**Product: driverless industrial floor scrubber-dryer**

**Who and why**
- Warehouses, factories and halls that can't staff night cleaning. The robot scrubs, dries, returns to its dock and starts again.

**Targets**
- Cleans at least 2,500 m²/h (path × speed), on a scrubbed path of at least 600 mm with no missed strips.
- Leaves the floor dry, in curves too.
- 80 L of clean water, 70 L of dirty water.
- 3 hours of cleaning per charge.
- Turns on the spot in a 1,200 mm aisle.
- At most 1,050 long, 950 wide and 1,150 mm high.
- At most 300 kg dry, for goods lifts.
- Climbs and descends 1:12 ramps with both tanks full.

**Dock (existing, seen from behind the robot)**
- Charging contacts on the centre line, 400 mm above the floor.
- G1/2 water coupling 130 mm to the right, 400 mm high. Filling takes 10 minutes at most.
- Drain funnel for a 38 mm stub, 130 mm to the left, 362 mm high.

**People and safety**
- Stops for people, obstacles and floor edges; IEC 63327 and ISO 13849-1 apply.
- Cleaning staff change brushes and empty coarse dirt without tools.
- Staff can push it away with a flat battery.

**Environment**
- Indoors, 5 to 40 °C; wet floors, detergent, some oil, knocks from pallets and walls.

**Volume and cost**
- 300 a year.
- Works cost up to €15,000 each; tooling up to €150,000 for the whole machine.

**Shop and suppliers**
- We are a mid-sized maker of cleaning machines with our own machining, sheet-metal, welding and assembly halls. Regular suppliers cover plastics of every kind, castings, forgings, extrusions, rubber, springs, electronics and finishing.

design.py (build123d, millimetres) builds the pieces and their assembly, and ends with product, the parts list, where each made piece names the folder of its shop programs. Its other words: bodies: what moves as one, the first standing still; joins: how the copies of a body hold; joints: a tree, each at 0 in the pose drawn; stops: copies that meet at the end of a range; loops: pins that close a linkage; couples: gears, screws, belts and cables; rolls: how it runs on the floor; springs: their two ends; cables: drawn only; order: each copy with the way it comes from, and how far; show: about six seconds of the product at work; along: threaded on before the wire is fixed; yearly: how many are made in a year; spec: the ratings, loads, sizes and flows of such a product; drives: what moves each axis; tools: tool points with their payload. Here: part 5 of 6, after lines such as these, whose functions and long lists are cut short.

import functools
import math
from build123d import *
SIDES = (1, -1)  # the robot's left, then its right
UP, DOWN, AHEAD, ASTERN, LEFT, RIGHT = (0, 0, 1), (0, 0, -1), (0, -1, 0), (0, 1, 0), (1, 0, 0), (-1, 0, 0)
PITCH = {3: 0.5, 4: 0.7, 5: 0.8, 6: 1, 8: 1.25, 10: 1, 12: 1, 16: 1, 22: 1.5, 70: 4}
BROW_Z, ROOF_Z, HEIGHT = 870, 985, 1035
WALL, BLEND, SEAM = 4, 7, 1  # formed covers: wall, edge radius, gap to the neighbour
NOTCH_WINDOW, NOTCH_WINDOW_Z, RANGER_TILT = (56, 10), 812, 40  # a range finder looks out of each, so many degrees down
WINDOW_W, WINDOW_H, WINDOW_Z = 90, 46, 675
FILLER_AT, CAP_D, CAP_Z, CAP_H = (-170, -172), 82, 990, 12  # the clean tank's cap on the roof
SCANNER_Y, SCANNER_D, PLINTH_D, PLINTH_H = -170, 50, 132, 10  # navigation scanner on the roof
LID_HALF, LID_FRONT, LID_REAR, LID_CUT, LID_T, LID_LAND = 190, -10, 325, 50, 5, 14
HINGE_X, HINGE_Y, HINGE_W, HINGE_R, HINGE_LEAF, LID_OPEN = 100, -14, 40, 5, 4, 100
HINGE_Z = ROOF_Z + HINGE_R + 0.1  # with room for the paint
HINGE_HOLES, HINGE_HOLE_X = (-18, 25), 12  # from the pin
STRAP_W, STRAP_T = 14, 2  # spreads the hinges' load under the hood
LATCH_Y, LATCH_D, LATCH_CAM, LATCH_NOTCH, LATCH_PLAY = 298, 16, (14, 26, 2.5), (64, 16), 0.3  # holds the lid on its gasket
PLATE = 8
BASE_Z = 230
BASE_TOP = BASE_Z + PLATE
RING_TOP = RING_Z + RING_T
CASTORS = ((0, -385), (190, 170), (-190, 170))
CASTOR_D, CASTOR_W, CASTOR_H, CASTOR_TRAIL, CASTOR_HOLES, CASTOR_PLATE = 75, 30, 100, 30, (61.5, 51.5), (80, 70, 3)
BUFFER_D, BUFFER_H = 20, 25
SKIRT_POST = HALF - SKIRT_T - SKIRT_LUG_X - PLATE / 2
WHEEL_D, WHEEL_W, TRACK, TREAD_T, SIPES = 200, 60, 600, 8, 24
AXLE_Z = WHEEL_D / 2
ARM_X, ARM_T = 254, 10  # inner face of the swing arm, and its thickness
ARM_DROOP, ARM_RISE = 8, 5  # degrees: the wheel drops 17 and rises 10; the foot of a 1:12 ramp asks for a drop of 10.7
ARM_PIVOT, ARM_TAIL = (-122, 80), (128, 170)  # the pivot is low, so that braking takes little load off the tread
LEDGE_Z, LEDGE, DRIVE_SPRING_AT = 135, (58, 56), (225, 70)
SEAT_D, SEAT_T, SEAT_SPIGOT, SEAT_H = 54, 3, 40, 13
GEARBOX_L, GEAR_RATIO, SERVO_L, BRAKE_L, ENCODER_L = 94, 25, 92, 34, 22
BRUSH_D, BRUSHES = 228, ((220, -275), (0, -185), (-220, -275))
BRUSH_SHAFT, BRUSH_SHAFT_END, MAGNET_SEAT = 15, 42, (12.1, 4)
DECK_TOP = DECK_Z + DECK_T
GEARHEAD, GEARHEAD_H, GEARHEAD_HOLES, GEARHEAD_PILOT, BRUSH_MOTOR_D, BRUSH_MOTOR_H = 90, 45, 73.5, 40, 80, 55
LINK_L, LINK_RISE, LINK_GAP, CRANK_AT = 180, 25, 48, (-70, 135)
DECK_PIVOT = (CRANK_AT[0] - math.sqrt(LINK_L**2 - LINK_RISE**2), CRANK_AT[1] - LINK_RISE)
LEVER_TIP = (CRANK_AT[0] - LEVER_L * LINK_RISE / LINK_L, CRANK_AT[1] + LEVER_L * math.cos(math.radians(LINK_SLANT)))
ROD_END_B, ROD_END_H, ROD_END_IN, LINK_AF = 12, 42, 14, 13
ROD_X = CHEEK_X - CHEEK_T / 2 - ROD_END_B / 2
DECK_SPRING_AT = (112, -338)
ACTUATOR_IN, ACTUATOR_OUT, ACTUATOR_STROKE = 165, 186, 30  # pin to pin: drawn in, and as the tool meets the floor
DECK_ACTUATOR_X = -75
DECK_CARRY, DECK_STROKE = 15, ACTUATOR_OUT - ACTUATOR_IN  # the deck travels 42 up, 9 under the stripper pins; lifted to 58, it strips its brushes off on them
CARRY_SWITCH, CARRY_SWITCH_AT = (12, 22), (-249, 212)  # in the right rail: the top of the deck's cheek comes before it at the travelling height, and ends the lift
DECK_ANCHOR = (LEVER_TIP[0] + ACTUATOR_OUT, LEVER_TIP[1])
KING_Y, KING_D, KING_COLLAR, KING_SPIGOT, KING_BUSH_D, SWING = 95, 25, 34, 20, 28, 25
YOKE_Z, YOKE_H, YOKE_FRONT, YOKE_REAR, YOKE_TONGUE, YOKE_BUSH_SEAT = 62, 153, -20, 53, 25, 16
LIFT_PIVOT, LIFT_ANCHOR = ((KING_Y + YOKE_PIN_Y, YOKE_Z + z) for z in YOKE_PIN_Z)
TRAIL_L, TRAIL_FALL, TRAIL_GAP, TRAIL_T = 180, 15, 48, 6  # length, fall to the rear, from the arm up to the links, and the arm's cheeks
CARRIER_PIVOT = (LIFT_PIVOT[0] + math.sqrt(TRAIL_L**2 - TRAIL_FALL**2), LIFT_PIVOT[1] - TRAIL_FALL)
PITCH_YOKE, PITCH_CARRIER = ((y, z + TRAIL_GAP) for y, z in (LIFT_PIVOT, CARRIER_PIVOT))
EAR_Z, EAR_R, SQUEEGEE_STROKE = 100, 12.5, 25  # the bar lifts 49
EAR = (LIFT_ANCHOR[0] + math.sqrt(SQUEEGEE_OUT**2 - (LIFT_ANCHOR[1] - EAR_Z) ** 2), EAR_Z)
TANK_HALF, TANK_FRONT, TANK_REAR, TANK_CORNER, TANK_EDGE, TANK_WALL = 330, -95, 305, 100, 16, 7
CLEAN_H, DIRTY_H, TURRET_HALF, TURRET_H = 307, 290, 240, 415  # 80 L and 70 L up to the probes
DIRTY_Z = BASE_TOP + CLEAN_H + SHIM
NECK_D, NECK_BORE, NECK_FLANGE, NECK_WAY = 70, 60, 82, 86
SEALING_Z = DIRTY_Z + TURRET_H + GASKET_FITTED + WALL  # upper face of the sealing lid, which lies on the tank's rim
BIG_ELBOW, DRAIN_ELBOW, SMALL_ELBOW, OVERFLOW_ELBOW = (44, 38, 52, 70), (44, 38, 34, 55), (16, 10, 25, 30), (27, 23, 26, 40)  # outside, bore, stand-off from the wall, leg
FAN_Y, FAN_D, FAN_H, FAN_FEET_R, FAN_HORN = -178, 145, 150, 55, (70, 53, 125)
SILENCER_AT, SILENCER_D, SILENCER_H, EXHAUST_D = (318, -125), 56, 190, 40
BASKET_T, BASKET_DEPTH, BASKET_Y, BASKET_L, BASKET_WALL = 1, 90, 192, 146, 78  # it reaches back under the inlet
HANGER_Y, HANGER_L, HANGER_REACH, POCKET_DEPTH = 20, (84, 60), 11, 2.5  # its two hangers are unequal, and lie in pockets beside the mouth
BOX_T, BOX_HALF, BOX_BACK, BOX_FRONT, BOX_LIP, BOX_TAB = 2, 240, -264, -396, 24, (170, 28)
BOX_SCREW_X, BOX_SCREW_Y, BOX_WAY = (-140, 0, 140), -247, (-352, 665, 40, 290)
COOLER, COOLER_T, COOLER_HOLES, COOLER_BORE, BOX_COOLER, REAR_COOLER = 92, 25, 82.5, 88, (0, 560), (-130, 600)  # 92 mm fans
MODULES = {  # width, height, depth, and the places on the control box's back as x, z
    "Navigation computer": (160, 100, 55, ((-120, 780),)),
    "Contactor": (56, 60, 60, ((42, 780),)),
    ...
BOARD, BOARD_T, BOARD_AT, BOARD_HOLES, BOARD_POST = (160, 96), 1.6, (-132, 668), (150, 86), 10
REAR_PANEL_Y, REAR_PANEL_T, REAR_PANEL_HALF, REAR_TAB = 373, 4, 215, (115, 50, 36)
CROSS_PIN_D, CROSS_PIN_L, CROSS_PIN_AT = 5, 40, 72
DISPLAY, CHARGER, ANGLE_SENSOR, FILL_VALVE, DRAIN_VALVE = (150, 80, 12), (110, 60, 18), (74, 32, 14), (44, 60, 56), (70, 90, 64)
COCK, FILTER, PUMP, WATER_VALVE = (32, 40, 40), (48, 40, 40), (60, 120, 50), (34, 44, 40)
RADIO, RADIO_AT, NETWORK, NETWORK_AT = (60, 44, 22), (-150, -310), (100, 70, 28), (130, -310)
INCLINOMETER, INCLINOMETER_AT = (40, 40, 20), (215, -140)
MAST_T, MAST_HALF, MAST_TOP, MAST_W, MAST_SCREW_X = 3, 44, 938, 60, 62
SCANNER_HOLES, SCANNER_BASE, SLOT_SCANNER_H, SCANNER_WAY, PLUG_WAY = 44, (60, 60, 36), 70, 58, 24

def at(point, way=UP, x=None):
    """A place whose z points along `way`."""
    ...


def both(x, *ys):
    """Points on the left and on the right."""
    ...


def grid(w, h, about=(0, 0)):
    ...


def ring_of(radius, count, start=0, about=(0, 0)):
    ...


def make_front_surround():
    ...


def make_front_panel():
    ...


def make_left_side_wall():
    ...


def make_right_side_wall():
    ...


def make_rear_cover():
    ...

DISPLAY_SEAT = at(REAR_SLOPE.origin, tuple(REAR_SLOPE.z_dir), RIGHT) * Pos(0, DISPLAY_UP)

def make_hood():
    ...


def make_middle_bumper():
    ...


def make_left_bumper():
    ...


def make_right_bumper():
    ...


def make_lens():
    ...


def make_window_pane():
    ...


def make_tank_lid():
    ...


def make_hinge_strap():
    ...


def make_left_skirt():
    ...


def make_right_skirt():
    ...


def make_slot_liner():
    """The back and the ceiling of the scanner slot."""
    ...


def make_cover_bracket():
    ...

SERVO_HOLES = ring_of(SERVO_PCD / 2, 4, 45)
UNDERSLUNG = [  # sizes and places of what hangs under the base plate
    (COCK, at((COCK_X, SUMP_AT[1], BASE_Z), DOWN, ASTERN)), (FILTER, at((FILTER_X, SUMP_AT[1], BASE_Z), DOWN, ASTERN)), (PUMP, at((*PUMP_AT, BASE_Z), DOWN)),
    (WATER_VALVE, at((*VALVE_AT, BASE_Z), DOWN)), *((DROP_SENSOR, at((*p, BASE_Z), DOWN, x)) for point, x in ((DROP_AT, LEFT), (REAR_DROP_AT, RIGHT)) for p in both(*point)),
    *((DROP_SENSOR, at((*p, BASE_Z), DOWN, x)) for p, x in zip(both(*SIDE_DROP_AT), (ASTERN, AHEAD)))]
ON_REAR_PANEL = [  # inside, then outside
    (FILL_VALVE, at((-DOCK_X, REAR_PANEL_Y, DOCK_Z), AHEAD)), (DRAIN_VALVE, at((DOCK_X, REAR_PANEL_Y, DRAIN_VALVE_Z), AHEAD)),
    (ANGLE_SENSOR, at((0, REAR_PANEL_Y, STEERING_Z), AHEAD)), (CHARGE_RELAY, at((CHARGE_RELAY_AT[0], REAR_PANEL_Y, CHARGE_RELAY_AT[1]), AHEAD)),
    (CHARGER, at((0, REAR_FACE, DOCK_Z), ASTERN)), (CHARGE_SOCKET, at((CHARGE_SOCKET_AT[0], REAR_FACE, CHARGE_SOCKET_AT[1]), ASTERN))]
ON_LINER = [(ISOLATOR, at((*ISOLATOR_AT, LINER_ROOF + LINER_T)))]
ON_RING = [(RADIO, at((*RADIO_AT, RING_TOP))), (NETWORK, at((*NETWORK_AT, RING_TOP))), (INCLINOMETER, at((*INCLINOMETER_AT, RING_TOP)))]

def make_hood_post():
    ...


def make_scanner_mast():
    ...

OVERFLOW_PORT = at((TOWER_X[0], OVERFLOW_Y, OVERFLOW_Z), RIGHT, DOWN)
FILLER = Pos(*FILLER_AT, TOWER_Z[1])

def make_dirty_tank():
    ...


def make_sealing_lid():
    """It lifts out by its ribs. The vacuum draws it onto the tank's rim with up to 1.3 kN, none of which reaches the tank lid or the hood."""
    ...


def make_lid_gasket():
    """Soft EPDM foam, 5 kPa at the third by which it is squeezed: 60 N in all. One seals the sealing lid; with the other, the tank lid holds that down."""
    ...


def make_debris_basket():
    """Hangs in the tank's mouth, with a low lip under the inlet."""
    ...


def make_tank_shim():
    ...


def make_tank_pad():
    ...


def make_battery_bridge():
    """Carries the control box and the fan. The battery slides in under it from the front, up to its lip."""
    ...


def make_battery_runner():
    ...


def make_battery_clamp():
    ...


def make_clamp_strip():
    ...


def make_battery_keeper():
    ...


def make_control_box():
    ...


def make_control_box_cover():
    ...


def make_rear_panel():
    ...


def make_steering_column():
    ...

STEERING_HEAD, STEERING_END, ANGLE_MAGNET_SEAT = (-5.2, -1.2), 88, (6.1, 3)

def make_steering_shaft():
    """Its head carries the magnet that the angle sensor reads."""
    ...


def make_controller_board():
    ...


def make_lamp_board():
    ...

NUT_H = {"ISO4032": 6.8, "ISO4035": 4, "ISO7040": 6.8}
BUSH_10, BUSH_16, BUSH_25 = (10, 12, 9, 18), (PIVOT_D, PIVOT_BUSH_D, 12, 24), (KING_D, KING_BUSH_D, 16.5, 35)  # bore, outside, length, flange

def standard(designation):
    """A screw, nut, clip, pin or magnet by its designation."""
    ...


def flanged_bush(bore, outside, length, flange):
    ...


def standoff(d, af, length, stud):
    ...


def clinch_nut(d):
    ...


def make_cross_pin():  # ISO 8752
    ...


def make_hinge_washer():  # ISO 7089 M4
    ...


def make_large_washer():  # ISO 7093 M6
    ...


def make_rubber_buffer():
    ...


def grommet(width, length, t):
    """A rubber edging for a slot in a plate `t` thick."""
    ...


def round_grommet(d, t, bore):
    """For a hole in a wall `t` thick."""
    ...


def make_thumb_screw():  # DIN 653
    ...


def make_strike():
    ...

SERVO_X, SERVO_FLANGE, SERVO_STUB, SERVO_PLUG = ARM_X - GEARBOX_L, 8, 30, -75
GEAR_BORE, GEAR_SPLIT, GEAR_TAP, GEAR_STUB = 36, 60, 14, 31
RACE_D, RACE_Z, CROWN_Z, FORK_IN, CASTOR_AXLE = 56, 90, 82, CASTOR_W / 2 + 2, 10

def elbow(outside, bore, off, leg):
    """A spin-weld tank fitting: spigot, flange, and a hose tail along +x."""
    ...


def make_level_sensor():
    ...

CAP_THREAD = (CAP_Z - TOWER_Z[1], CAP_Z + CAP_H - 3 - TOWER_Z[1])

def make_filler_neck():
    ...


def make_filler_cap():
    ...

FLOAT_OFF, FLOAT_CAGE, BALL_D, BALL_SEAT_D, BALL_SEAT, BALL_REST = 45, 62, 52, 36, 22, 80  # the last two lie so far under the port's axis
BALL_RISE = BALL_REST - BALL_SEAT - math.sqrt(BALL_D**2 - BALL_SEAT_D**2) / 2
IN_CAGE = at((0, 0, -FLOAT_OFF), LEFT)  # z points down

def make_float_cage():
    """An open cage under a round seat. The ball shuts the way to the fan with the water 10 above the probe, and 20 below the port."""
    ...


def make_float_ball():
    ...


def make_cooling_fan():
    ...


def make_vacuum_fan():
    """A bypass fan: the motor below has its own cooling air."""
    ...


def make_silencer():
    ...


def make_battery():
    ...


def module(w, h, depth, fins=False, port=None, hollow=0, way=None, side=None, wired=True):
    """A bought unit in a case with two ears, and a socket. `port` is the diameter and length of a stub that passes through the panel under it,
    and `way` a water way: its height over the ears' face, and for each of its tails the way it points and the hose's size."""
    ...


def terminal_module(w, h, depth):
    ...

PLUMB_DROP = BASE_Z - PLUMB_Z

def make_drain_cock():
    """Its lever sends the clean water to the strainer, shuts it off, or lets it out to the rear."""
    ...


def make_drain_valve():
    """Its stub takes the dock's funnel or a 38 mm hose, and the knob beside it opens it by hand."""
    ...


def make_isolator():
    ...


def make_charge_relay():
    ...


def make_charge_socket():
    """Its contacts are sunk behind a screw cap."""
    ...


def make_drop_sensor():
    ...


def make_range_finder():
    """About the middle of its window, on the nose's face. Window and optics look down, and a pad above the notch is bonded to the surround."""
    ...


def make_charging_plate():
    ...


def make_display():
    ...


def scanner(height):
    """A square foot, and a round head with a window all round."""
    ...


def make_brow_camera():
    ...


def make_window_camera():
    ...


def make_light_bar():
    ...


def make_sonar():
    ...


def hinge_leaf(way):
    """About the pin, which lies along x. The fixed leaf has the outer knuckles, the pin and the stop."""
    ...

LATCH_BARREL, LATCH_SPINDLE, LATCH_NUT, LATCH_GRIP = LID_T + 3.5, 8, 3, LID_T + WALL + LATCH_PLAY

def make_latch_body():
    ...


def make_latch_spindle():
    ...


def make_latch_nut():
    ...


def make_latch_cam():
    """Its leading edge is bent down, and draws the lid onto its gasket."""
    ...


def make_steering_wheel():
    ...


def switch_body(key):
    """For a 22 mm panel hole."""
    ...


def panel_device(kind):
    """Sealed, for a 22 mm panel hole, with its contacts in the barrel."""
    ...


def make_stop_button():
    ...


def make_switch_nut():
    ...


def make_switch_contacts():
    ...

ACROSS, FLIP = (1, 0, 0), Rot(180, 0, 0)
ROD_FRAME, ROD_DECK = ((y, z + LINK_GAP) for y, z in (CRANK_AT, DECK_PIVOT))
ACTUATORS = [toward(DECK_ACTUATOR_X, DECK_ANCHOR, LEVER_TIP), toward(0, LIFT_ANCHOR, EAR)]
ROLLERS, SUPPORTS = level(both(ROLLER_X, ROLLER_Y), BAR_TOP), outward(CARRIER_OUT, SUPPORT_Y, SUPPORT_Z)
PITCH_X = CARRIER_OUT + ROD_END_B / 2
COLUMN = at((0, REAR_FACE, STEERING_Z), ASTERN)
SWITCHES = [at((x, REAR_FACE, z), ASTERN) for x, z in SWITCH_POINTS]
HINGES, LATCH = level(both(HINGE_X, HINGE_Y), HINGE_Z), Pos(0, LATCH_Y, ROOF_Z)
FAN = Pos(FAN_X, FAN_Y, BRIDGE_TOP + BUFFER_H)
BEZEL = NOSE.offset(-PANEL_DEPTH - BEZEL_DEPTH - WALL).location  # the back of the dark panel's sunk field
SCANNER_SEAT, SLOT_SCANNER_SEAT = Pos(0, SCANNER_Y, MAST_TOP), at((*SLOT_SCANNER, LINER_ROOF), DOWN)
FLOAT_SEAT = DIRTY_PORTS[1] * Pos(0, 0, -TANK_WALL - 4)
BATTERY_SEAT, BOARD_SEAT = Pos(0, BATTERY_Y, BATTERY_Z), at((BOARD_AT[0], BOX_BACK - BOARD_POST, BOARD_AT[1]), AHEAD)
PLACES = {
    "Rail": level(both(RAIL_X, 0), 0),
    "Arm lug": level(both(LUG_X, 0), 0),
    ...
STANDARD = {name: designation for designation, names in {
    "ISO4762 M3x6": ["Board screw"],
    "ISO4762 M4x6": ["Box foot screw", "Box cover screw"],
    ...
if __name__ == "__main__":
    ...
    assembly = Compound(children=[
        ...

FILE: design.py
        FILLER * make_filler_neck(),  # Filler neck-1
        FILLER * make_filler_cap(),  # Filler cap-1
        OVERFLOW_PORT * elbow(*OVERFLOW_ELBOW),  # Overflow elbow-1
        Pos(0, 0, DIRTY_Z) * make_dirty_tank(),  # Dirty tank-1
        Pos(0, 0, SEALING_Z) * make_sealing_lid(),  # Sealing lid-1
        FLOAT_SEAT * make_float_cage(),  # Float cage-1
        FLOAT_SEAT * make_float_ball(),  # Float ball-1
        Pos(0, BASKET_Y, DIRTY_Z + TURRET_H - POCKET_DEPTH) * make_debris_basket(),  # Debris basket-1
        UNDERSLUNG[0][1] * make_drain_cock(),  # Drain cock-1
        UNDERSLUNG[1][1] * module(*FILTER, way=(PLUMB_DROP, (AHEAD, 13), (ASTERN, 10)), wired=False),  # Water filter-1
        UNDERSLUNG[2][1] * module(*PUMP, way=(PLUMB_DROP, (AHEAD, 10), (ASTERN, 10))),  # Water pump-1
        UNDERSLUNG[3][1] * module(*WATER_VALVE, way=(PLUMB_DROP, (AHEAD, 10), (ASTERN, 10))),  # Water valve-1
        FAN * make_vacuum_fan(),  # Vacuum fan-1
        Pos(*SILENCER_AT, BASE_TOP) * make_silencer(),  # Silencer-1
        BATTERY_SEAT * make_battery(),  # Battery-1
        ON_LINER[0][1] * make_isolator(),  # Battery isolator-1
        Location() * make_battery_bridge(),  # Battery bridge-1
        Location() * make_slot_liner(),  # Slot liner-1
        *[place * elbow(*SMALL_ELBOW) for place in PLACES["Feed elbow"]],  # Feed elbow
        *[place * elbow(*BIG_ELBOW) for place in PLACES["Air elbow"]],  # Air elbow
        *[place * elbow(*DRAIN_ELBOW) for place in PLACES["Drain elbow"]],  # Drain elbow
        *[place * make_level_sensor() for place in PLACES["Level sensor"]],  # Level sensor
        *[place * make_lid_gasket() for place in PLACES["Lid gasket"]],  # Lid gasket
        *[place * make_battery_runner() for place in PLACES["Battery runner"]],  # Battery runner
        *[place * standard(STANDARD["Runner screw"]) for place in PLACES["Runner screw"]],  # Runner screw
        *[place * make_clamp_strip() for place in PLACES["Clamp strip"]],  # Clamp strip
        *[place * make_battery_clamp() for place in PLACES["Battery clamp"]],  # Battery clamp
        *[place * standard(STANDARD["Clamp screw"]) for place in PLACES["Clamp screw"]],  # Clamp screw
        *[place * make_tank_shim() for place in PLACES["Tank shim"]],  # Tank shim
        *[place * make_tank_pad() for place in PLACES["Tank pad"]],  # Tank pad
        *[place * make_drop_sensor() for place in PLACES["Drop sensor"]],  # Drop sensor
        *[place * standard(STANDARD["Underside screw"]) for place in PLACES["Underside screw"]],  # Underside screw
        *[place * make_rubber_buffer() for place in PLACES["Fan buffer"]],  # Fan buffer
        *[place * standard(STANDARD["Fan screw"]) for place in PLACES["Fan screw"]],  # Fan screw
        *[place * standard(STANDARD["Silencer screw"]) for place in PLACES["Silencer screw"]],  # Silencer screw
        *[place * standard(STANDARD["Bridge screw"]) for place in PLACES["Bridge screw"]],  # Bridge screw
        *[place * make_battery_keeper() for place in PLACES["Battery keeper"]],  # Battery keeper
        *[place * standard(STANDARD["Keeper screw"]) for place in PLACES["Keeper screw"]],  # Keeper screw
        *[place * clinch_nut(6) for place in PLACES["Liner nut"]],  # Liner nut
        *[place * standard(STANDARD["Liner screw"]) for place in PLACES["Liner screw"]],  # Liner screw
        *[place * clinch_nut(4) for place in PLACES["Isolator nut"]],  # Isolator nut
        *[place * standard(STANDARD["Isolator screw"]) for place in PLACES["Isolator screw"]],  # Isolator screw
        Location() * make_control_box(),  # Control box-1
        Location() * make_control_box_cover(),  # Control box cover-1
        BOARD_SEAT * make_controller_board(),  # Controller board-1
        *[place * module(*MODULES["Navigation computer"][:3], fins=True) for place in PLACES["Navigation computer"]],  # Navigation computer
        *[place * module(*MODULES["Converter"][:3], fins=True) for place in PLACES["Converter"]],  # Converter
        *[place * terminal_module(*MODULES["Safety relay"][:3]) for place in PLACES["Safety relay"]],  # Safety relay
        *[place * module(*MODULES["Contactor"][:3]) for place in PLACES["Contactor"]],  # Contactor
        *[place * terminal_module(*MODULES["Fuse block"][:3]) for place in PLACES["Fuse block"]],  # Fuse block
        *[place * module(*MODULES["Drive fuse block"][:3]) for place in PLACES["Drive fuse block"]],  # Drive fuse block
        *[place * module(*MODULES["Servo drive"][:3], fins=True) for place in PLACES["Servo drive"]],  # Servo drive
        *[place * module(*MODULES["Brush drive"][:3], fins=True) for place in PLACES["Brush drive"]],  # Brush drive
        *[place * grommet(*BOX_WAY[2:], BOX_T) for place in PLACES["Way grommet"]],  # Way grommet
        *[place * standard(STANDARD["Module screw"]) for place in PLACES["Module screw"]],  # Module screw
        *[place * standoff(3, 5.5, BOARD_POST, 6) for place in PLACES["Board standoff"]],  # Board standoff
        *[place * standard(STANDARD["Board screw"]) for place in PLACES["Board screw"]],  # Board screw
        *[place * standard(STANDARD["Box foot screw"]) for place in PLACES["Box foot screw"]],  # Box foot screw
        *[place * clinch_nut(4) for place in PLACES["Box nut"]],  # Box nut
        *[place * clinch_nut(3) for place in PLACES["Board nut"]],  # Board nut
        *[place * standard(STANDARD["Box head screw"]) for place in PLACES["Box head screw"]],  # Box head screw
        *[place * standard(STANDARD["Box cover screw"]) for place in PLACES["Box cover screw"]],  # Box cover screw
        *[place * make_cooling_fan() for place in PLACES["Cooling fan"]],  # Cooling fan
        *[place * standard(STANDARD["Cooling fan screw"]) for place in PLACES["Cooling fan screw"]],  # Cooling fan screw
        Location() * make_rear_panel(),  # Rear panel-1
        ON_REAR_PANEL[0][1] * module(*FILL_VALVE, port=(24, 14), way=(REAR_PANEL_Y - TANK_REAR - SMALL_ELBOW[2], (ASTERN, 13)), side=RIGHT),  # Fill valve-1
        ON_REAR_PANEL[1][1] * make_drain_valve(),  # Drain valve-1
        ON_REAR_PANEL[2][1] * module(*ANGLE_SENSOR, hollow=26, side=AHEAD),  # Steering angle sensor-1
        ON_REAR_PANEL[3][1] * make_charge_relay(),  # Charge relay-1
        ON_REAR_PANEL[4][1] * make_charging_plate(),  # Charging contacts-1
        ON_REAR_PANEL[5][1] * make_charge_socket(),  # Charge socket-1
        COLUMN * make_steering_column(),  # Steering column-1
        COLUMN * make_steering_shaft(),  # Steering shaft-1
        COLUMN * make_steering_wheel(),  # Steering wheel-1
        COLUMN * at((CROSS_PIN_L / 2, 0, CROSS_PIN_AT), ACROSS) * make_cross_pin(),  # Cross pin-1
        COLUMN * Pos(0, 0, STEERING_HEAD[0]) * standard(STANDARD["Angle magnet"]),  # Angle magnet-1
        SWITCHES[0] * switch_body(key=False),  # Emergency stop body-1
        SWITCHES[0] * make_stop_button(),  # Emergency stop button-1
        SWITCHES[0] * make_switch_nut(),  # Emergency stop nut-1
        SWITCHES[0] * make_switch_contacts(),  # Emergency stop contacts-1
        SWITCHES[3] * switch_body(key=True),  # Key switch-1
        SWITCHES[3] * make_switch_nut(),  # Key switch nut-1
        SWITCHES[3] * make_switch_contacts(),  # Key switch contacts-1
        SWITCHES[1] * panel_device("switch"),  # Drive switch-1
        SWITCHES[1] * make_switch_nut(),  # Drive switch nut-1
        SWITCHES[2] * panel_device("squeeze"),  # Brake release-1
        SWITCHES[2] * make_switch_nut(),  # Brake release nut-1
        SWITCHES[4] * panel_device("button"),  # Reset button-1
        SWITCHES[4] * make_switch_nut(),  # Reset button nut-1
        SWITCHES[5] * panel_device("sounder"),  # Sounder-1
        SWITCHES[5] * make_switch_nut(),  # Sounder nut-1
        *[place * make_sonar() for place in PLACES["Rear sonar"]],  # Rear sonar

        *[place * clinch_nut(6) for place in PLACES["Panel nut"]],  # Panel nut
        *[place * standard(STANDARD["Panel foot screw"]) for place in PLACES["Panel foot screw"]],  # Panel foot screw
        *[place * standard(STANDARD["Panel head screw"]) for place in PLACES["Panel head screw"]],  # Panel head screw
        *[place * standard(STANDARD["Panel unit screw"]) for place in PLACES["Panel unit screw"]],  # Panel unit screw
        *[place * flanged_bush(*BUSH_16) for place in PLACES["Column bush"]],  # Column bush
        *[place * standard(STANDARD["Column screw"]) for place in PLACES["Column screw"]],  # Column screw
        Pos(0, SCANNER_Y, RING_TOP) * make_scanner_mast(),  # Scanner mast-1
        SCANNER_SEAT * scanner(HEIGHT - MAST_TOP),  # Navigation scanner-1
        SLOT_SCANNER_SEAT * scanner(SLOT_SCANNER_H),  # Safety scanner-1
        Location() * make_brow_camera(),  # Depth camera-1
        ON_RING[0][1] * module(*RADIO),  # Radio-1
        ON_RING[1][1] * module(*NETWORK),  # Network switch-1
        ON_RING[2][1] * module(*INCLINOMETER),  # Inclinometer-1
        *[place * standard(STANDARD["Mast screw"]) for place in PLACES["Mast screw"]],  # Mast screw
        *[place * standard(STANDARD["Scanner screw"]) for place in PLACES["Scanner screw"]],  # Scanner screw
        *[place * standard(STANDARD["Radio screw"]) for place in PLACES["Radio screw"]],  # Radio screw
        *[place * standard(STANDARD["Camera screw"]) for place in PLACES["Camera screw"]],  # Camera screw
        Location() * make_hood(),  # Hood-1
        DISPLAY_SEAT * make_display(),  # Display-1
        Pos(0, SCANNER_Y, ROOF_Z + PLINTH_H - WALL) * round_grommet(SCANNER_WAY, WALL, SCANNER_D - 1),  # Scanner grommet-1
        Pos(*FILLER_AT, ROOF_Z - WALL) * round_grommet(NECK_WAY, WALL, NECK_D - 2),  # Filler grommet-1
        Location() * make_front_surround(),  # Front surround-1
        Location() * make_front_panel(),  # Front panel-1
        Location() * make_left_side_wall(),  # Left side wall-1
        Location() * make_right_side_wall(),  # Right side wall-1
        Location() * make_rear_cover(),  # Rear cover-1
        Location() * make_middle_bumper(),  # Middle bumper-1
        Location() * make_left_bumper(),  # Left bumper-1
        Location() * make_right_bumper(),  # Right bumper-1
        Location() * make_left_skirt(),  # Left skirt-1
        Location() * make_right_skirt(),  # Right skirt-1
        BEZEL * Pos(0, WINDOW_Z, WALL) * make_window_pane(),  # Window pane-1
        BEZEL * Pos(0, WINDOW_Z) * make_window_camera(),  # Window camera-1
        Pos(0, 0, ROOF_Z - LID_T) * make_tank_lid(),  # Tank lid-1
        Pos(0, 0, ROOF_Z - WALL - STRAP_T) * make_hinge_strap(),  # Hinge strap-1
        LATCH * make_latch_body(),  # Latch body-1
        LATCH * make_latch_spindle(),  # Latch spindle-1
        LATCH * make_latch_nut(),  # Latch nut-1
        LATCH * make_latch_cam(),  # Latch cam-1
        *[place * make_cover_bracket() for place in PLACES["Surround bracket"]],  # Surround bracket
        *[place * standard(STANDARD["Surround screw"]) for place in PLACES["Surround screw"]],  # Surround screw
        *[place * make_range_finder() for place in PLACES["Range finder"]],  # Range finder
        *[place * standard(STANDARD["Panel magnet"]) for place in PLACES["Panel magnet"]],  # Panel magnet
        *[place * make_strike() for place in PLACES["Strike"]],  # Strike
        *[place * make_cover_bracket() for place in PLACES["Side bracket"]],  # Side bracket
        *[place * standard(STANDARD["Side screw"]) for place in PLACES["Side screw"]],  # Side screw
        *[place * make_cover_bracket() for place in PLACES["Rear bracket"]],  # Rear bracket
        *[place * standard(STANDARD["Rear screw"]) for place in PLACES["Rear screw"]],  # Rear screw
        *[place * make_cover_bracket() for place in PLACES["Bumper bracket"]],  # Bumper bracket
        *[place * make_rubber_buffer() for place in PLACES["Bumper buffer"]],  # Bumper buffer
        *[place * standard(STANDARD["Bumper screw"]) for place in PLACES["Bumper screw"]],  # Bumper screw
        *[place * standoff(6, 10, SKIRT_POST, PLATE) for place in PLACES["Skirt standoff"]],  # Skirt standoff
        *[place * make_thumb_screw() for place in PLACES["Skirt screw"]],  # Skirt screw
        *[place * make_sonar() for place in PLACES["Sonar"]],  # Sonar
        *[place * make_lens() for place in PLACES["Lens"]],  # Lens
        *[place * make_lamp_board() for place in PLACES["Lamp board"]],  # Lamp board
        *[place * make_light_bar() for place in PLACES["Light bar"]],  # Light bar
        *[place * make_hood_post() for place in PLACES["Hood post"]],  # Hood post
        *[place * standard(STANDARD["Post screw"]) for place in PLACES["Post screw"]],  # Post screw
        *[place * make_large_washer() for place in PLACES["Hood washer"]],  # Hood washer
        *[place * standard(STANDARD["Hood screw"]) for place in PLACES["Hood screw"]],  # Hood screw
        *[place * hinge_leaf(-1) for place in PLACES["Hinge foot"]],  # Hinge foot
        *[place * hinge_leaf(1) for place in PLACES["Hinge leaf"]],  # Hinge leaf
        *[place * standard(STANDARD["Hinge foot screw"]) for place in PLACES["Hinge foot screw"]],  # Hinge foot screw
        *[place * make_hinge_washer() for place in PLACES["Hinge washer"]],  # Hinge washer
        *[place * standard(STANDARD["Hinge leaf screw"]) for place in PLACES["Hinge leaf screw"]],  # Hinge leaf screw
    ])


# ================================================================ the product
def every(*names):
    return [f"{name}-{k}" for name in names for k in range(1, len(PLACES.get(name, [0])) + 1)]


def share(k, n, *names):
    """The k-th of n equal shares of each piece's copies, counted from 0."""
    return [copy for name in names for copies in [every(name)] for copy in copies[k * len(copies) // n:(k + 1) * len(copies) // n]]


def pick(name, *numbers):
    return [f"{name}-{k}" for k in numbers]


def joined(how, name, to):
    """Each copy of a piece, joined to its share of the copies of another."""
    copies, hosts = (every(n) if isinstance(n, str) else n for n in (name, to))
    return [[copy, hosts[k * len(hosts) // len(copies)], how] for k, copy in enumerate(copies)]


def thread(d, start, end, male=False):
    return {"male": male, "d": d, "pitch": PITCH[d], "from": list(start), "to": list(end)}


def tapped(d, points, start, end):
    return [thread(d, (*p, start), (*p, end)) for p in points]


def made(material, finish, *names):
    return {name: {"folder": name.lower().replace(" ", "_"), "material": material, "finish": finish} for name in names}


def bought(what, grams, material="plastic", finish="black plastic", **more):
    return {"bought": what, "grams": grams, "material": material, "finish": finish, **more}


def unit(what, **parts):
    """The parts of one bought unit: grams, material, finish, and their threads."""
    return {name.replace("_", " "): bought(what, *row[:3], **({"threads": row[3]} if row[3:] else {})) for name, row in parts.items()}


def bush(size, grams):
    return bought("flanged plain bush {} x {} x {}, flange {}, plastic".format(*size), grams, "acetal (POM)", "grey plastic")


def shoulder(length, grams):
    return bought(f"shoulder screw 10 x {length}, M8, ISO 7379, 12.9, zinc-flake coated", grams, "alloy steel 12.9", "zinc steel", threads=[thread(8, (0, 0, -2.8), (0, 0, -13), True)])


def post(d, af, length, stud, grams):
    return bought(f"male-female hexagon standoff M{d} x {length} + {stud}, {af} across flats", grams, "zinc steel", "zinc steel",
                  threads=[thread(d, (0, 0, 0), (0, 0, -stud), True), thread(d, (0, 0, length), (0, 0, length - 2 * d))])


GREY, PALE, DARK, BLACK, SMOKED = "#a3a2a2 paint", "#c8c4bc paint", "#3c3e44 paint", "#1c1c1e paint", "#23262b plastic"
STEEL, STAINLESS, ALUMINIUM, ACETAL = "mild steel S235", "stainless steel 304", "aluminium 6061-T6", "acetal (POM)"
BUFFER = bought("rubber buffer mount 20 x 25 M6, stud 8 mm and tapped hole", 22, "steel and rubber", "black rubber",
                threads=[thread(6, (0, 0, BUFFER_H), (0, 0, BUFFER_H + PLATE), True), thread(6, (0, 0, 0), (0, 0, 9))])
SCANNER_THREADS = tapped(4, both(SCANNER_HOLES / 2, 0), 0, 8)
SWITCH_THREAD = [thread(22, (0, 0, -0.5), (0, 0, -13), True)]
SWITCH_NUT = (4, "PA6", "grey plastic", tapped(22, [(0, 0)], -REAR_PANEL_T, -REAR_PANEL_T - 6))

PIECES = {
    **made("ABS", PALE, "Hood", "Tank lid"),
    **made("ABS", GREY, "Front surround", "Left side wall", "Right side wall", "Rear cover", "Middle bumper", "Left bumper", "Right bumper"),
    **made("ABS", DARK, "Front panel"),
    **made("ABS", "black plastic", "Sealing lid"),
    **made("acrylic", SMOKED, "Lens", "Window pane"),
    **made("steel DC01", GREY, "Left skirt", "Right skirt"),
    **made(STEEL, GREY, "Slot liner"),
    **{f"{cover} bracket": {"folder": "cover_bracket", "material": STAINLESS, "finish": STAINLESS} for cover in ("Surround", "Side", "Rear", "Bumper")},
    **made(STEEL, BLACK, "Base plate", "Rail", "Arm lug", "Arm stop", "Actuator lug", "Castor leg", "Castor foot", "Frame post", "Cover stay", "Corner stay", "Skirt lug", "Skirt peg", "Stripper pin", "Leading pin",
           "Swing stop pin", "Top ring", "Swing arm", "Pivot tube", "Spring ledge", "Crank shaft", "Crank link", "Crank lever", "Battery bridge", "Battery keeper", "Battery clamp", "Scanner mast", "Rear panel"),
    **made("steel DC01", GREY, "Control box", "Control box cover"),
    **made("steel C45", "zinc steel", "Axle", "End washer", "Bearing housing"),
    **made("cast iron", "zinc steel", "Wheel core"),
    **made("stainless steel 303", STAINLESS, "Pivot pin", "Clevis pin", "Link rod", "Link spacer", "Link bar", "Roller sleeve", "Steering shaft"),
    **made(ALUMINIUM, "aluminium", "Spring seat", "Brush hub", "Yoke", "Hood post", "Steering column"),
    **made(STAINLESS, STAINLESS, "Deck plate", "Deck cheek", "Guard rim", "Guard strip", "Hub washer", "Arm cheek", "Arm web", "Arm shaft", "Carrier cheek", "Carrier plate", "Squeegee bar", "Hose stub",
           "Rear band", "Front band", "Rear strip", "Front strip", "Debris basket", "King pin", "Axle spacer", "Hinge strap"),
    **made("spring steel", "zinc steel", "Drive spring", "Deck spring"),
    **made(ACETAL, "black plastic", "End roller", "Support wheel", "Battery runner"),
    **made("TPU", "#8a8a86 plastic", "Tread"),
    **made("rubber NBR", "#a3261f rubber", "Rear blade", "Front blade"),
    **made("rubber EPDM", "black rubber", "Splash guard", "Tank shim", "Clamp strip"),
    **made("foam", "black rubber", "Lid gasket", "Tank pad"),
    **made("HDPE", "#d9dbd6 plastic", "Clean tank"),
    **made("HDPE", "#4a4d52 plastic", "Dirty tank"),
    **made("FR4", "green", "Controller board", "Lamp board"),

    **{name: {"bought": designation} for name, designation in STANDARD.items()},
    **{f"{name} nut": {"bought": f"CLINCH M{d}"} for name, d in (("Board", 3), ("Box", 4), ("Isolator", 4), ("Liner", 6), ("Panel", 6))},
    "Hinge washer": {"bought": "ISO7089 M4"},
    "Roller washer": {"bought": "ISO7089 M8"},
    "Weld nut": bought("hexagon nut M8, stainless A2", 5, STAINLESS, STAINLESS, threads=tapped(8, [(0, 0)], 0, NUT_H["ISO4032"])),
    "Cross pin": bought("slotted spring pin ISO 8752 5 x 40, heavy duty, 17.54 kN", 3.7, "spring steel", "blackened steel"),
    "Bearing inner ring": {"bought": "BEARING 6005"},
    "Bearing outer ring": {"bought": "BEARING 6005"},
    "Circlip": bought("bore circlip DIN 472 47 x 1.75, groove 49.5 x 1.85", 7, "spring steel", "blackened steel", flexible=True),
    "Shaft seal": bought("rotary shaft seal 30 x 47 x 7, type A, nbr", 12, "rubber NBR", "black rubber"),
    "Wheel key": bought("parallel key DIN 6885 A 8 x 7 x 20", 8, "steel C45", "steel"),
    "Hood washer": bought("large or penny washer ISO7093 M6, 18 x 1.6, stainless", 3, STAINLESS, STAINLESS),
    "Stop sleeve": bought("polyurethane buffer sleeve 10 x 18 x 9.5, 90 Shore A", 2, "rubber", "black rubber"),
    "Tube insert": bought("weld-in threaded insert for tube 25 x 25 x 3, M8", 45, STEEL, "steel", threads=tapped(8, [(0, 0)], 0, -20)),
    "Star knob": bought("star knob 40, M8x16 stud, DIN 6336", 29, "steel and PA6", threads=[thread(8, (0, 0, 0), (0, 0, -16), True)]),
    **{name: bush(BUSH_10, 0.7) for name in ("Crank bush", "Link bush", "Carrier bush")},
    **{name: bush(BUSH_16, 1.3) for name in ("Pivot bush", "Column bush")},
    "King pin bush": bush(BUSH_25, 4),
    **{name: shoulder(10, 20) for name in ("Stop screw", "Deck pivot screw", "Carrier screw")},
    "Crank screw": shoulder(12, 22),
    "Board standoff": post(3, 5.5, BOARD_POST, 6, 2),
    "Skirt standoff": post(6, 10, round(SKIRT_POST), PLATE, 13),
    "Skirt screw": bought("knurled thumb screw M6 x 12, low, head 24 x 5, DIN 653", 19, STAINLESS, STAINLESS, threads=[thread(6, (0, 0, 0), (0, 0, -12), True)]),
    "Strike": bought("self-adhesive steel strike disc 22 x 1.5 for a magnet", 4.5, "zinc steel", "zinc steel"),
    "Base grommet": bought("rubber grommet strip for 8 mm plate, 160 long", 6, "rubber", "black rubber"),
    "Way grommet": bought("rubber grommet strip for 2 mm sheet, 620 long", 12, "rubber", "black rubber"),
    "Ring grommet": bought("rubber grommet for a 30 mm hole in 6 mm plate", 3, "rubber", "black rubber"),
    "Scanner grommet": bought("EPDM sealing grommet for a 58 mm hole in a 4 mm wall, for a 50 mm tube", 8, "rubber EPDM", "black rubber"),
    "Filler grommet": bought("EPDM sealing grommet for an 86 mm hole in a 4 mm wall, for a 70 mm tube", 18, "rubber EPDM", "black rubber"),
    "Fan buffer": BUFFER,
    "Bumper buffer": BUFFER,
    **unit("spherical rod end, ISO 12240-4, bore 8, M8 stud, 10 kN", Rod_end=(22, "zinc steel", "zinc steel", [thread(8, (0, 0, -ROD_END_H), (0, 0, -17), True)]), Rod_end_ball=(10, "bearing steel", "chrome")),
    **unit(f"turnbuckle link, {TRAIL_L} between centres, with a right-hand and a left-hand rod end ISO 12240-4, bore 8, stainless with PTFE liners, 7 kN",
           Pitch_link=(150, "stainless steel", STAINLESS), Pitch_link_ball=(10, "stainless steel", STAINLESS)),
    **unit("spherical plain bearing, ISO 12240-1, 10 x 19 x 9, stainless with PTFE liner, 21 kN static", Swivel_ring=(6, "stainless steel", STAINLESS), Swivel_ball=(6, "stainless steel", STAINLESS)),
    **unit("heavy swivel castor, 75 x 30 polyurethane wheel, 100 high, 150 kg",
           Castor_plate=(280, "zinc steel", "zinc steel"), Castor_fork=(260, "zinc steel", "zinc steel"), Castor_wheel=(240, "polyurethane on aluminium", "#8a8a86 plastic")),
    **unit("servo motor, 60 mm flange, 24 V 400 W 3000 rpm 1.27 N m, with 17-bit encoder and a 1.3 N m brake that has a hand release lever",
           Servo_case=(900, "aluminium", BLACK), Servo_rotor=(420, "steel", "steel"), Servo_brake=(430, "steel", BLACK), Servo_encoder=(90, "plastic", "red plastic")),
    **unit(f"planetary gearbox {GEAR_RATIO}:1, 60 mm, two stages, 40 N m rated, 80 N m peak",
           Gearbox_case=(850, "steel", "steel", tapped(5, SERVO_HOLES, 0, GEAR_TAP) + tapped(5, SERVO_HOLES, GEARBOX_L, GEARBOX_L - GEAR_TAP)),
           Gearbox_input=(300, "steel", "steel"), Gearbox_output=(350, "steel", "steel")),
    **unit("brushless gear motor 24 V 150 W, 15:1, 200 rpm, with Hall encoder and sealed output bearings",
           Brush_motor_case=(2300, "aluminium", BLACK, tapped(6, grid(GEARHEAD_HOLES, GEARHEAD_HOLES), 0, 15)),
           Brush_motor_shaft=(500, "steel", "steel", tapped(6, [(0, 0)], BRUSH_SHAFT_END - DECK_TOP, BRUSH_SHAFT_END - DECK_TOP + 18))),
    **unit("disc brush 228 mm, nylon tufts, magnetic fitting", Brush_back=(370, "PP", "black plastic"), Brush_catch_ring=(42, "zinc steel", "zinc steel"), Brush_bristles=(190, "nylon bristles", "#2a2a2c plastic")),
    **unit(f"linear actuator 24 V 40 W 2000 N 4 mm/s, self-locking lead screw, stroke {ACTUATOR_STROKE}, with potentiometer and end switches, IP66",
           Actuator_case=(780, "aluminium", "aluminium"), Actuator_ram=(140, STAINLESS, STAINLESS)),
    **unit("torque hinge 40, 2 N m, with a stop at 100 degrees, tapped M4",
           Hinge_foot=(30, "zinc", PALE, tapped(4, both(HINGE_HOLE_X, HINGE_HOLES[0]), -HINGE_R, HINGE_LEAF - HINGE_R)),
           Hinge_leaf=(26, "zinc", PALE, tapped(4, both(HINGE_HOLE_X, HINGE_HOLES[1]), -HINGE_R, HINGE_LEAF - HINGE_R))),
    **unit("quarter-turn cam latch for a 16 mm hole, wing knob, adjustable grip, with detents, 200 N",
           Latch_body=(12, "zinc", "chrome", [thread(LATCH_D, (0, 0, -0.5), (0, 0, -LATCH_BARREL), True)]),
           Latch_spindle=(30, "zinc", "chrome", [thread(LATCH_SPINDLE, (0, 0, -LATCH_BARREL), (0, 0, -LATCH_GRIP - 7), True)]),
           Latch_nut=(3, "zinc steel", "zinc steel", tapped(LATCH_D, [(0, 0)], -LID_T, -LID_T - LATCH_NUT)),
           Latch_cam=(9, "zinc steel", "zinc steel", tapped(LATCH_SPINDLE, [(0, 0)], -LATCH_GRIP, -LATCH_GRIP - LATCH_CAM[2] - 4))),
    **unit("mushroom emergency stop switch for a 22 mm hole, latching, 2 NC", Emergency_stop_body=(14, "PA6", "yellow plastic", SWITCH_THREAD), Emergency_stop_button=(14, "PA6", "red plastic"),
           Emergency_stop_nut=SWITCH_NUT, Emergency_stop_contacts=(28, "PA6", "grey plastic")),
    **unit("on-off key switch for a 22 mm hole, 24 V 10 A", Key_switch=(40, "zinc", "chrome", SWITCH_THREAD), Key_switch_nut=SWITCH_NUT, Key_switch_contacts=(20, "PA6", "grey plastic")),
    **unit("spring-return selector switch for a 22 mm hole, ahead, off and astern, two channels, 24 V 2 A, IP67", Drive_switch=(32, "PA6", "black plastic", SWITCH_THREAD), Drive_switch_nut=SWITCH_NUT),
    **unit("squeeze grip for a 22 mm hole, springs back when let go, without a latch, with two lined Bowden cables and a 2 NC switch, 24 V 2 A", Brake_release=(320, "steel and PA6", "black plastic", SWITCH_THREAD), Brake_release_nut=SWITCH_NUT),
    **unit("inductive proximity switch M12 x 1, short, 24 V 0.2 W, NPN, 4 mm, IP67",
           Carry_switch=(14, "brass", "chrome", [thread(CARRY_SWITCH[0], (0, 0, 0.5), (0, 0, CARRY_SWITCH[1]), True)]),
           Carry_switch_nut=(4, "brass", "chrome", tapped(CARRY_SWITCH[0], [(0, 0)], PLATE, PLATE + 4))),
    **unit("momentary push button for a 22 mm hole, 1 NO, 24 V 2 A, IP67", Reset_button=(24, "PA6", "blue plastic", SWITCH_THREAD), Reset_button_nut=SWITCH_NUT),
    **unit("panel buzzer for a 22 mm hole, 24 V 0.5 W, 85 dB, IP65", Sounder=(22, "PA6", "black plastic", SWITCH_THREAD), Sounder_nut=SWITCH_NUT),
    **unit("float shut-off with a barbed spigot, for a 38 mm air port, weighted ball of 52 mm", Float_cage=(70, "PP", "white plastic"), Float_ball=(45, "PP", "white plastic")),
    "Filler neck": bought("spin-weld filler neck, bore 60, 156 high, thread 70 x 4", 160, "HDPE", threads=[thread(NECK_D, *((0, 0, z) for z in CAP_THREAD), True)]),
    "Filler cap": bought("vented screw cap for a filler neck 70 x 4, with its seal", 28, "PP", "#c8c4bc plastic", threads=tapped(NECK_D, [(0, 0)], *CAP_THREAD)),
    "Steering wheel": bought("steering wheel 260 mm, three spokes, bore 16", 620, "steel and polyurethane"),
    "Nozzle": bought("hose nozzle M10 x 1, 7 mm tail", 14, "brass", "brass", threads=[thread(10, (0, 0, 0), (0, 0, -7), True)]),
    "Feed elbow": bought("spin-weld tank elbow for 13 mm hose", 8, "HDPE"),
    "Overflow elbow": bought("spin-weld tank elbow for 25 mm hose", 16, "HDPE"),
    "Air elbow": bought("spin-weld tank elbow for a 38 mm hose cuff, long", 52, "HDPE"),
    "Drain elbow": bought("spin-weld tank elbow for a 38 mm hose cuff, short", 48, "HDPE"),
    "Level sensor": bought("capacitive level sensor 24 V, switches 0.5 A, in a spin-weld housing for a 16 mm hole", 20, "HDPE"),
    "Manifold": bought("water manifold, one inlet, three outlets", 30, "PP"),
    "Drain cock": bought("three-way ball cock with lever, 13 mm tails: feed, shut and drain", 85, "PP", "grey plastic"),
    "Water filter": bought("in-line water strainer, 80 mesh, tails for 13 and 10 mm hose", 90, "PP", "white plastic"),
    "Water pump": bought("diaphragm pump 24 V 25 W, 2 L/min, 10 mm tails", 650),
    "Water valve": bought("solenoid water valve 24 V 5 W, normally closed, 10 mm tails", 150),
    "Fill valve": bought("solenoid fill valve 24 V 8 W, normally closed, G1/2 dock port, with a 12 L/min flow regulator", 260),
    "Drain valve": bought("motorised drain valve 24 V 6 W, bore 36, with a hand override, shuts when its power is off", 620, "PVC", "grey plastic"),
    "Vacuum fan": bought("bypass vacuum fan 24 V 500 W, 17 kPa, brushless with its own driver and an enable input", 2400, "aluminium", "aluminium", threads=tapped(6, ring_of(FAN_FEET_R, 3, 90), 0, 10)),
    "Silencer": bought("exhaust silencer, foam lined, bore 32", 220, "PP"),
    "Battery": bought("LiFePO4 battery pack 25.6 V 200 Ah, with BMS protection, thermistors, a 150 A main fuse and two handles", 45000, "steel", "#22406a paint"),
    "Battery isolator": bought("battery isolator switch 48 V 200 A, with a rotary handle", 190, finish="red plastic"),
    "Cooling fan": bought("axial fan 92 x 25, 24 V 3 W, 80 m3/h, IP55, tapped M4", 100, threads=tapped(4, grid(COOLER_HOLES, COOLER_HOLES), 0, COOLER_T)),
    "Navigation computer": bought("navigation computer 12 V 35 W, passively cooled, with inertial unit", 1200, "aluminium", "aluminium"),
    "Network switch": bought("Ethernet switch 12 V 5 W, IP67", 250),
    "Radio": bought("WLAN radio with its antennas, powered over Ethernet, 3 W, IP67", 110),
    "Converter": bought("isolated DC converter 24 V to 12 V 10 A", 300, "aluminium", "aluminium"),
    "Safety relay": bought("configurable two-channel safety relay 24 V 4 W, 20 inputs, 6 outputs of 6 A, speed monitor, CAN", 350, finish="yellow plastic"),
    "Contactor": bought("DC contactor 24 V 150 A, 300 A for 30 s, with a mirror contact", 430),
    "Charge relay": bought("sealed DC relay 24 V 80 A, normally open, with an auxiliary contact", 160),
    "Fuse block": bought("fuse block 32 V 150 A, ten fused ways and a return bar", 320),
    "Drive fuse block": bought("fuse block 32 V 150 A, six fused ways and a return bar", 230),
    "Servo drive": bought("servo drive 24 V, 25 A lasting, 60 A peak, CAN, safe torque off, brake output", 380, "aluminium", "aluminium"),
    "Brush drive": bought("brushless motor driver 24 V, 10 A lasting, 20 A peak, CAN", 180, "aluminium", "aluminium"),
    "Charging contacts": bought("dock charging contact plate 30 V 60 A, with a pilot contact", 380, "copper and PA6", "copper"),
    "Charge socket": bought("charging socket 30 V 40 A, two sunk poles, with a screw cap, IP67", 90),
    "Inclinometer": bought("inclinometer 24 V 1 W, two axes, with safe outputs, IP67", 90),
    "Display": bought("touch display 12 V 4 W, 5.5 inch, IP65", 260),
    "Steering angle sensor": bought("magnetic angle encoder 5 V, in a case", 50),
    "Navigation scanner": bought("navigation laser scanner 12 V 4 W, 360 degrees, 30 m", 260, threads=SCANNER_THREADS),
    "Safety scanner": bought("protective laser scanner 24 V 4 W, 180 degrees, switched fields, Ethernet", 220, threads=SCANNER_THREADS),
    "Depth camera": bought("depth camera 5 V 3 W, USB", 120),
    "Window camera": bought("stereo camera 5 V 2 W, USB", 110),
    "Light bar": bought("LED light bar 24 V 2 W", 20, finish="#dfe6e2 plastic"),
    **{name: bought("ultrasonic range sensor 12 V 0.3 W, two transducers, on a two-wire bus", 22, finish="#55565a plastic") for name in ("Sonar", "Rear sonar")},
    "Range finder": bought(f"time-of-flight floor sensor 24 V 1 W, 2 m, line of 45 degrees, optics tilted {RANGER_TILT} degrees down, with safe outputs", 60),
    "Bumper switch": bought("self-adhesive safety edge 8 x 12, 60 long, 24 V, 2 NC, switches at 2 mm", 9, "rubber EPDM", "black rubber"),
    "Drop sensor": bought("infrared drop sensor 24 V 0.4 W", 15),
}

# ---------------------------------------------------------------- what moves
HANDS, DISCS, CASTOR_NAMES = ("left", "right"), ("left brush", "middle brush", "right brush"), ("front castor", "left castor", "right castor")
BODIES = {"frame": ["Base plate-1"]}
JOINTS, LOOPS, STOPS, COUPLES, SPRINGS, DRIVES = [], [], [], [], [], []


def hinge(name, on, copies, point, axis, **more):
    BODIES[name] = copies
    JOINTS.append({"name": name, "type": "hinge", "on": on, "moves": name, "at": list(point), "axis": list(axis), **more})


def slide(name, on, copies, place, stroke, **more):
    """It travels against the z of its place."""
    BODIES[name] = copies
    JOINTS.append({"name": name, "type": "slide", "on": on, "moves": name, "at": list(place.position), "axis": list(-Plane(place).z_dir), "range": [0, stroke], **more})


def pinned(a, b, point):  # at the two rams the pin lies at the end of its slot, as it does while it lifts
    LOOPS.append({"between": [a, b], "at": list(point), "axis": list(ACROSS)})


def coil(copy, on, point, low):
    SPRINGS.append({"copy": copy, "from": [on, [*point, low + SEAT_T]], "to": ["frame", [*point, BASE_Z - SEAT_T]]})


for k, (hand, side) in enumerate(zip(HANDS, SIDES)):
    arm, wheel, rotor = f"{hand} suspension", f"{hand} wheel", f"{hand} rotor"
    hinge(arm, "frame", [*share(k, 2, "Swing arm", "Pivot tube", "Spring ledge", "Pivot bush", "Stop screw", "Stop sleeve", "Servo case", "Servo brake", "Servo encoder", "Servo screw", "Gearbox case",
                                "Bearing housing", "Housing screw", "Bearing outer ring", "Circlip", "Shaft seal"), f"Spring seat-{k + 1}", f"Seat screw-{k + 1}"],
          (side * ARM_X, *ARM_PIVOT), ACROSS, range=[-ARM_DROOP, ARM_RISE])
    hinge(wheel, arm, [*share(k, 2, "Axle", "Bearing inner ring", "Axle spacer", "Wheel key", "Wheel core", "Tread", "Gearbox output"), f"End washer-{k + 1}", f"End screw-{k + 1}"], (side * TRACK / 2, 0, AXLE_Z), ACROSS)
    hinge(rotor, arm, share(k, 2, "Servo rotor", "Gearbox input"), (side * SERVO_X, 0, AXLE_Z), ACROSS)
    STOPS += [{"joint": arm, "at": end, "between": share(k, 2, "Stop sleeve", "Arm stop")} for end in (-ARM_DROOP, ARM_RISE)]
    COUPLES.append({"follows": rotor, "drive": wheel, "ratio": GEAR_RATIO, "between": share(k, 2, "Gearbox input", "Gearbox output"), "unit": True})
    DRIVES.append({"joint": wheel, "by": share(k, 2, "Servo case", "Servo rotor"), "rated": 29, "peak": 58, "speed": 690, "brake": True})
    coil(f"Drive spring-{k + 1}", arm, both(*DRIVE_SPRING_AT)[k], LEDGE_Z + PLATE)
    coil(f"Deck spring-{k + 1}", "deck", both(*DECK_SPRING_AT)[k], DECK_TOP)

for k, (name, (x, y)) in enumerate(zip(CASTOR_NAMES, CASTORS)):
    hinge(name, "frame", share(k, 3, "Castor fork"), (x, y, RACE_Z), UP)
    hinge(f"{name} wheel", name, share(k, 3, "Castor wheel"), (x, y + CASTOR_TRAIL, CASTOR_D / 2), ACROSS)

hinge("crank", "frame", every("Crank shaft", "Crank link", "Crank lever", "Crank screw", "Link bush") + pick("Clevis pin", 2) + pick("Clevis clip", 2), (0, *CRANK_AT), ACROSS)
hinge("deck", "crank", [*every("Deck plate", "Deck cheek", "Guard rim", "Splash guard", "Guard strip", "Guard screw", "Brush motor case", "Brush motor screw", "Nozzle", "Manifold", "Manifold screw",
                               "Deck pivot screw", "Link deck screw"), *pick("Spring seat", 3, 4), *pick("Seat screw", 3, 4), *pick("Rod end ball", 2, 4)], (0, *DECK_PIVOT), ACROSS)
for k, (hand, side) in enumerate(zip(HANDS, SIDES)):
    hinge(f"{hand} link", "frame", share(k, 2, "Link rod", "Rod end", "Lock nut"), (side * ROD_X, *ROD_FRAME), ACROSS)  # its ends are balls
    pinned(f"{hand} link", "deck", (side * ROD_X, *ROD_DECK))
hinge("deck actuator", "frame", ["Actuator case-1"], (DECK_ACTUATOR_X, *DECK_ANCHOR), ACROSS)
# Past DECK_CARRY the brushes meet the stripper pins, and drop off their hubs
slide("deck lift", "deck actuator", ["Actuator ram-1"], ACTUATORS[0], DECK_STROKE)  # at work the ram runs 5 further out, idle in its slot
pinned("deck lift", "crank", (DECK_ACTUATOR_X, *LEVER_TIP))
for k, (name, disc) in enumerate(zip(DISCS, BRUSHES)):
    hinge(name, "deck", share(k, 3, "Brush motor shaft", "Brush hub", "Drive pin", "Hub magnet", "Hub washer", "Hub screw", "Brush back", "Brush catch ring", "Brush bristles"), (*disc, DECK_TOP), UP)
    DRIVES.append({"joint": name, "by": share(k, 3, "Brush motor case", "Brush motor shaft"), "rated": 6.5, "peak": 13, "speed": 1200})

hinge("squeegee swing", "frame", [*every("Yoke", "King pin bush", "Swivel ring", "Link bar", "Pitch yoke screw"), *pick("Pitch link ball", 1, 3), *pick("Clevis pin", 3), *pick("Clevis clip", 3)],
      (0, KING_Y, YOKE_Z), UP, range=[-SWING, SWING], holds_by="load")
STOPS += [{"joint": "squeegee swing", "at": -side * SWING, "between": ["Yoke-1", f"Swing stop pin-{k + 1}"]} for k, side in enumerate(SIDES)]
hinge("squeegee arm", "squeegee swing", [*every("Swivel ball", "Arm cheek", "Arm web", "Arm shaft", "Carrier screw"), *pick("Clevis pin", 4, 5), *pick("Clevis clip", 4, 5)], (0, *LIFT_PIVOT), ACROSS)
hinge("squeegee", "squeegee arm", [*every("Carrier cheek", "Carrier bush", "Carrier plate", "Pitch carrier screw", "Squeegee bar", "Hose stub", "Rear band", "Rear blade", "Rear strip", "Rear blade screw",
                                          "Front band", "Front blade", "Front strip", "Front blade screw", "Star knob", "Weld nut", "Roller sleeve", "Roller washer", "Roller screw", "Roller nut"),
                                   *pick("Pitch link ball", 2, 4)], (0, *CARRIER_PIVOT), ACROSS)
hinge("squeegee actuator", "squeegee swing", ["Actuator case-2"], (0, *LIFT_ANCHOR), ACROSS)
slide("squeegee lift", "squeegee actuator", ["Actuator ram-2"], ACTUATORS[1], SQUEEGEE_STROKE)
pinned("squeegee lift", "squeegee arm", (0, *EAR))
# Against its weight and springs the raised deck asks 1600 N. What holds it there is the self-locking screw, not a brake
DRIVES += [{"joint": name, "by": share(k, 2, "Actuator case", "Actuator ram"), "rated": 2000, "peak": 2400, "speed": 4, "brake": True} for k, name in enumerate(("deck lift", "squeegee lift"))]
for k, (hand, side) in enumerate(zip(HANDS, SIDES)):
    hinge(f"{hand} pitch link", "squeegee swing", share(k, 2, "Pitch link"), (side * PITCH_X, *PITCH_YOKE), ACROSS)  # its ends are balls
    pinned(f"{hand} pitch link", "squeegee", (side * PITCH_X, *PITCH_CARRIER))
    hinge(f"{hand} support wheel", "squeegee", share(k, 2, "Support wheel"), SUPPORTS[k].position, ACROSS)
    hinge(f"{hand} roller", "squeegee", share(k, 2, "End roller"), ROLLERS[k].position, UP)

hinge("lid", "frame", every("Tank lid", "Hinge leaf", "Hinge washer", "Hinge leaf screw", "Latch body", "Latch nut") + pick("Lid gasket", 2), (0, HINGE_Y, HINGE_Z), ACROSS,
      range=[0, LID_OPEN], after={"lid latch": 90}, holds_by=["Hinge foot-1", "Hinge leaf-1"])
hinge("lid latch", "lid", every("Latch spindle", "Latch cam"), LATCH.position, UP, range=[0, 90], holds_by=["Latch body-1", "Latch spindle-1"])
STOPS += [{"joint": "lid", "at": 0, "between": ["Tank lid-1", "Hood-1"]}, {"joint": "lid", "at": LID_OPEN, "between": ["Hinge leaf-1", "Hinge foot-1"]}]
hinge("steering", "frame", every("Steering shaft", "Steering wheel", "Cross pin", "Angle magnet"), COLUMN.position, ASTERN, holds_by="hand")
slide("stop button", "frame", ["Emergency stop button-1"], SWITCHES[0], 5, holds_by=["Emergency stop body-1", "Emergency stop button-1"])
slide("float", "frame", ["Float ball-1"], FLOAT_SEAT * IN_CAGE * Pos(0, 0, BALL_REST), BALL_RISE, holds_by="load")
STOPS += [{"joint": "float", "at": end, "between": ["Float ball-1", "Float cage-1"]} for end in (0, BALL_RISE)]
hinge("filler cap", "frame", ["Filler cap-1"], (*FILLER_AT, CAP_Z), UP, type="screw", pitch=PITCH[NECK_D], range=[0, 900], comes_out=True)

JOINS = [
    *(join for name in ("Rail", "Arm lug", "Arm stop", "Actuator lug", "Castor leg", "Frame post", "King pin", "Swing stop pin", "Cover stay", "Corner stay", "Skirt lug", "Skirt peg", "Stripper pin", "Leading pin")
      for join in joined("weld", name, "Base plate")),
    *joined("weld", "Castor foot", "Castor leg"), *joined("weld", "Tube insert", "Frame post"), *joined("weld", "Pivot tube", "Swing arm"), *joined("weld", "Spring ledge", "Swing arm"),
    *joined("weld", "Crank link", "Crank shaft"), *joined("weld", "Crank lever", "Crank shaft"),
    *joined("weld", "Deck cheek", "Deck plate"), *joined("weld", "Guard rim", "Deck plate"), *joined("weld", "Arm cheek", "Arm shaft"), *joined("weld", "Arm cheek", "Arm web"),
    *joined("weld", "Carrier cheek", "Carrier plate"), *joined("press", "Carrier bush", "Carrier cheek"), *joined("press", "Link bar", "Yoke"),
    *joined("weld", every("Rear band", "Front band", "Hose stub", "Weld nut"), "Squeegee bar"),
    *joined("weld", every("Feed elbow", "Overflow elbow", "Filler neck"), "Clean tank"), *joined("weld", every("Air elbow", "Drain elbow"), "Dirty tank"),
    *joined("press", every("Box nut", "Board nut"), "Control box"), *joined("press", every("Liner nut", "Isolator nut"), "Slot liner"), *joined("press", "Panel nut", "Rear panel"),
    *joined("press", "Pivot bush", "Pivot tube"), *joined("press", "Stop sleeve", "Stop screw"),
    *joined("press", "Bearing inner ring", "Axle"), *joined("press", "Shaft seal", "Bearing housing"),
    *joined("press", "Crank bush", "Rail"), *joined("press", "Link bush", "Crank link"), *joined("press", "Drive pin", "Brush hub"),
    *joined("press", "King pin bush", "Yoke"), *joined("press", "Swivel ring", "Yoke"), *joined("press", "Column bush", "Steering column"), *joined("press", "Cross pin", "Steering shaft"),
    *joined("weld", "Level sensor", every("Clean tank", "Clean tank", "Dirty tank")), ["Float cage-1", "Air elbow-2", "press"],
    *joined("overmould", "Tread", "Wheel core"),
    *joined("press", "Gearbox input", "Servo rotor"),  # keyed, and held by the gearbox's own clamping hub
    *joined("glue", "Hub magnet", "Brush hub"), *joined("magnet", "Hub magnet", "Brush catch ring"), *joined("glue", "Angle magnet", "Steering shaft"),
    *joined("glue", "Clamp strip", "Battery clamp"), *joined("glue", "Tank pad", every("Top ring", "Top ring", "Battery bridge")), *joined("rests", "Tank shim", "Clean tank"),
    *joined("glue", "Lid gasket", every("Sealing lid", "Tank lid")), *joined("rests", pick("Lid gasket", 1), "Dirty tank"),
    *joined("rests", "Debris basket", "Dirty tank"), *joined("glue", "Display", "Hood"), *joined("glue", "Rear sonar", "Rear panel"),
    *joined("glue", "Bumper switch", pick("Cover stay", 1, 2, 3, 4) + every("Corner stay")), *joined("magnet", "Panel magnet", "Strike"),
    *joined("glue", every("Surround bracket", "Lens", "Lamp board", "Range finder", "Strike"), "Front surround"), *joined("glue", every("Window pane", "Window camera", "Light bar", "Panel magnet"), "Front panel"),
    *joined("glue", "Side bracket", every("Left side wall", "Right side wall")), *joined("glue", "Rear bracket", "Rear cover"),
    *joined("glue", "Bumper bracket", every("Middle bumper", "Middle bumper", *["Left bumper", "Right bumper"] * 2)),
    *joined("glue", "Sonar", every("Left bumper", "Left bumper", "Left skirt", "Right bumper", "Right bumper", "Right skirt")),
]
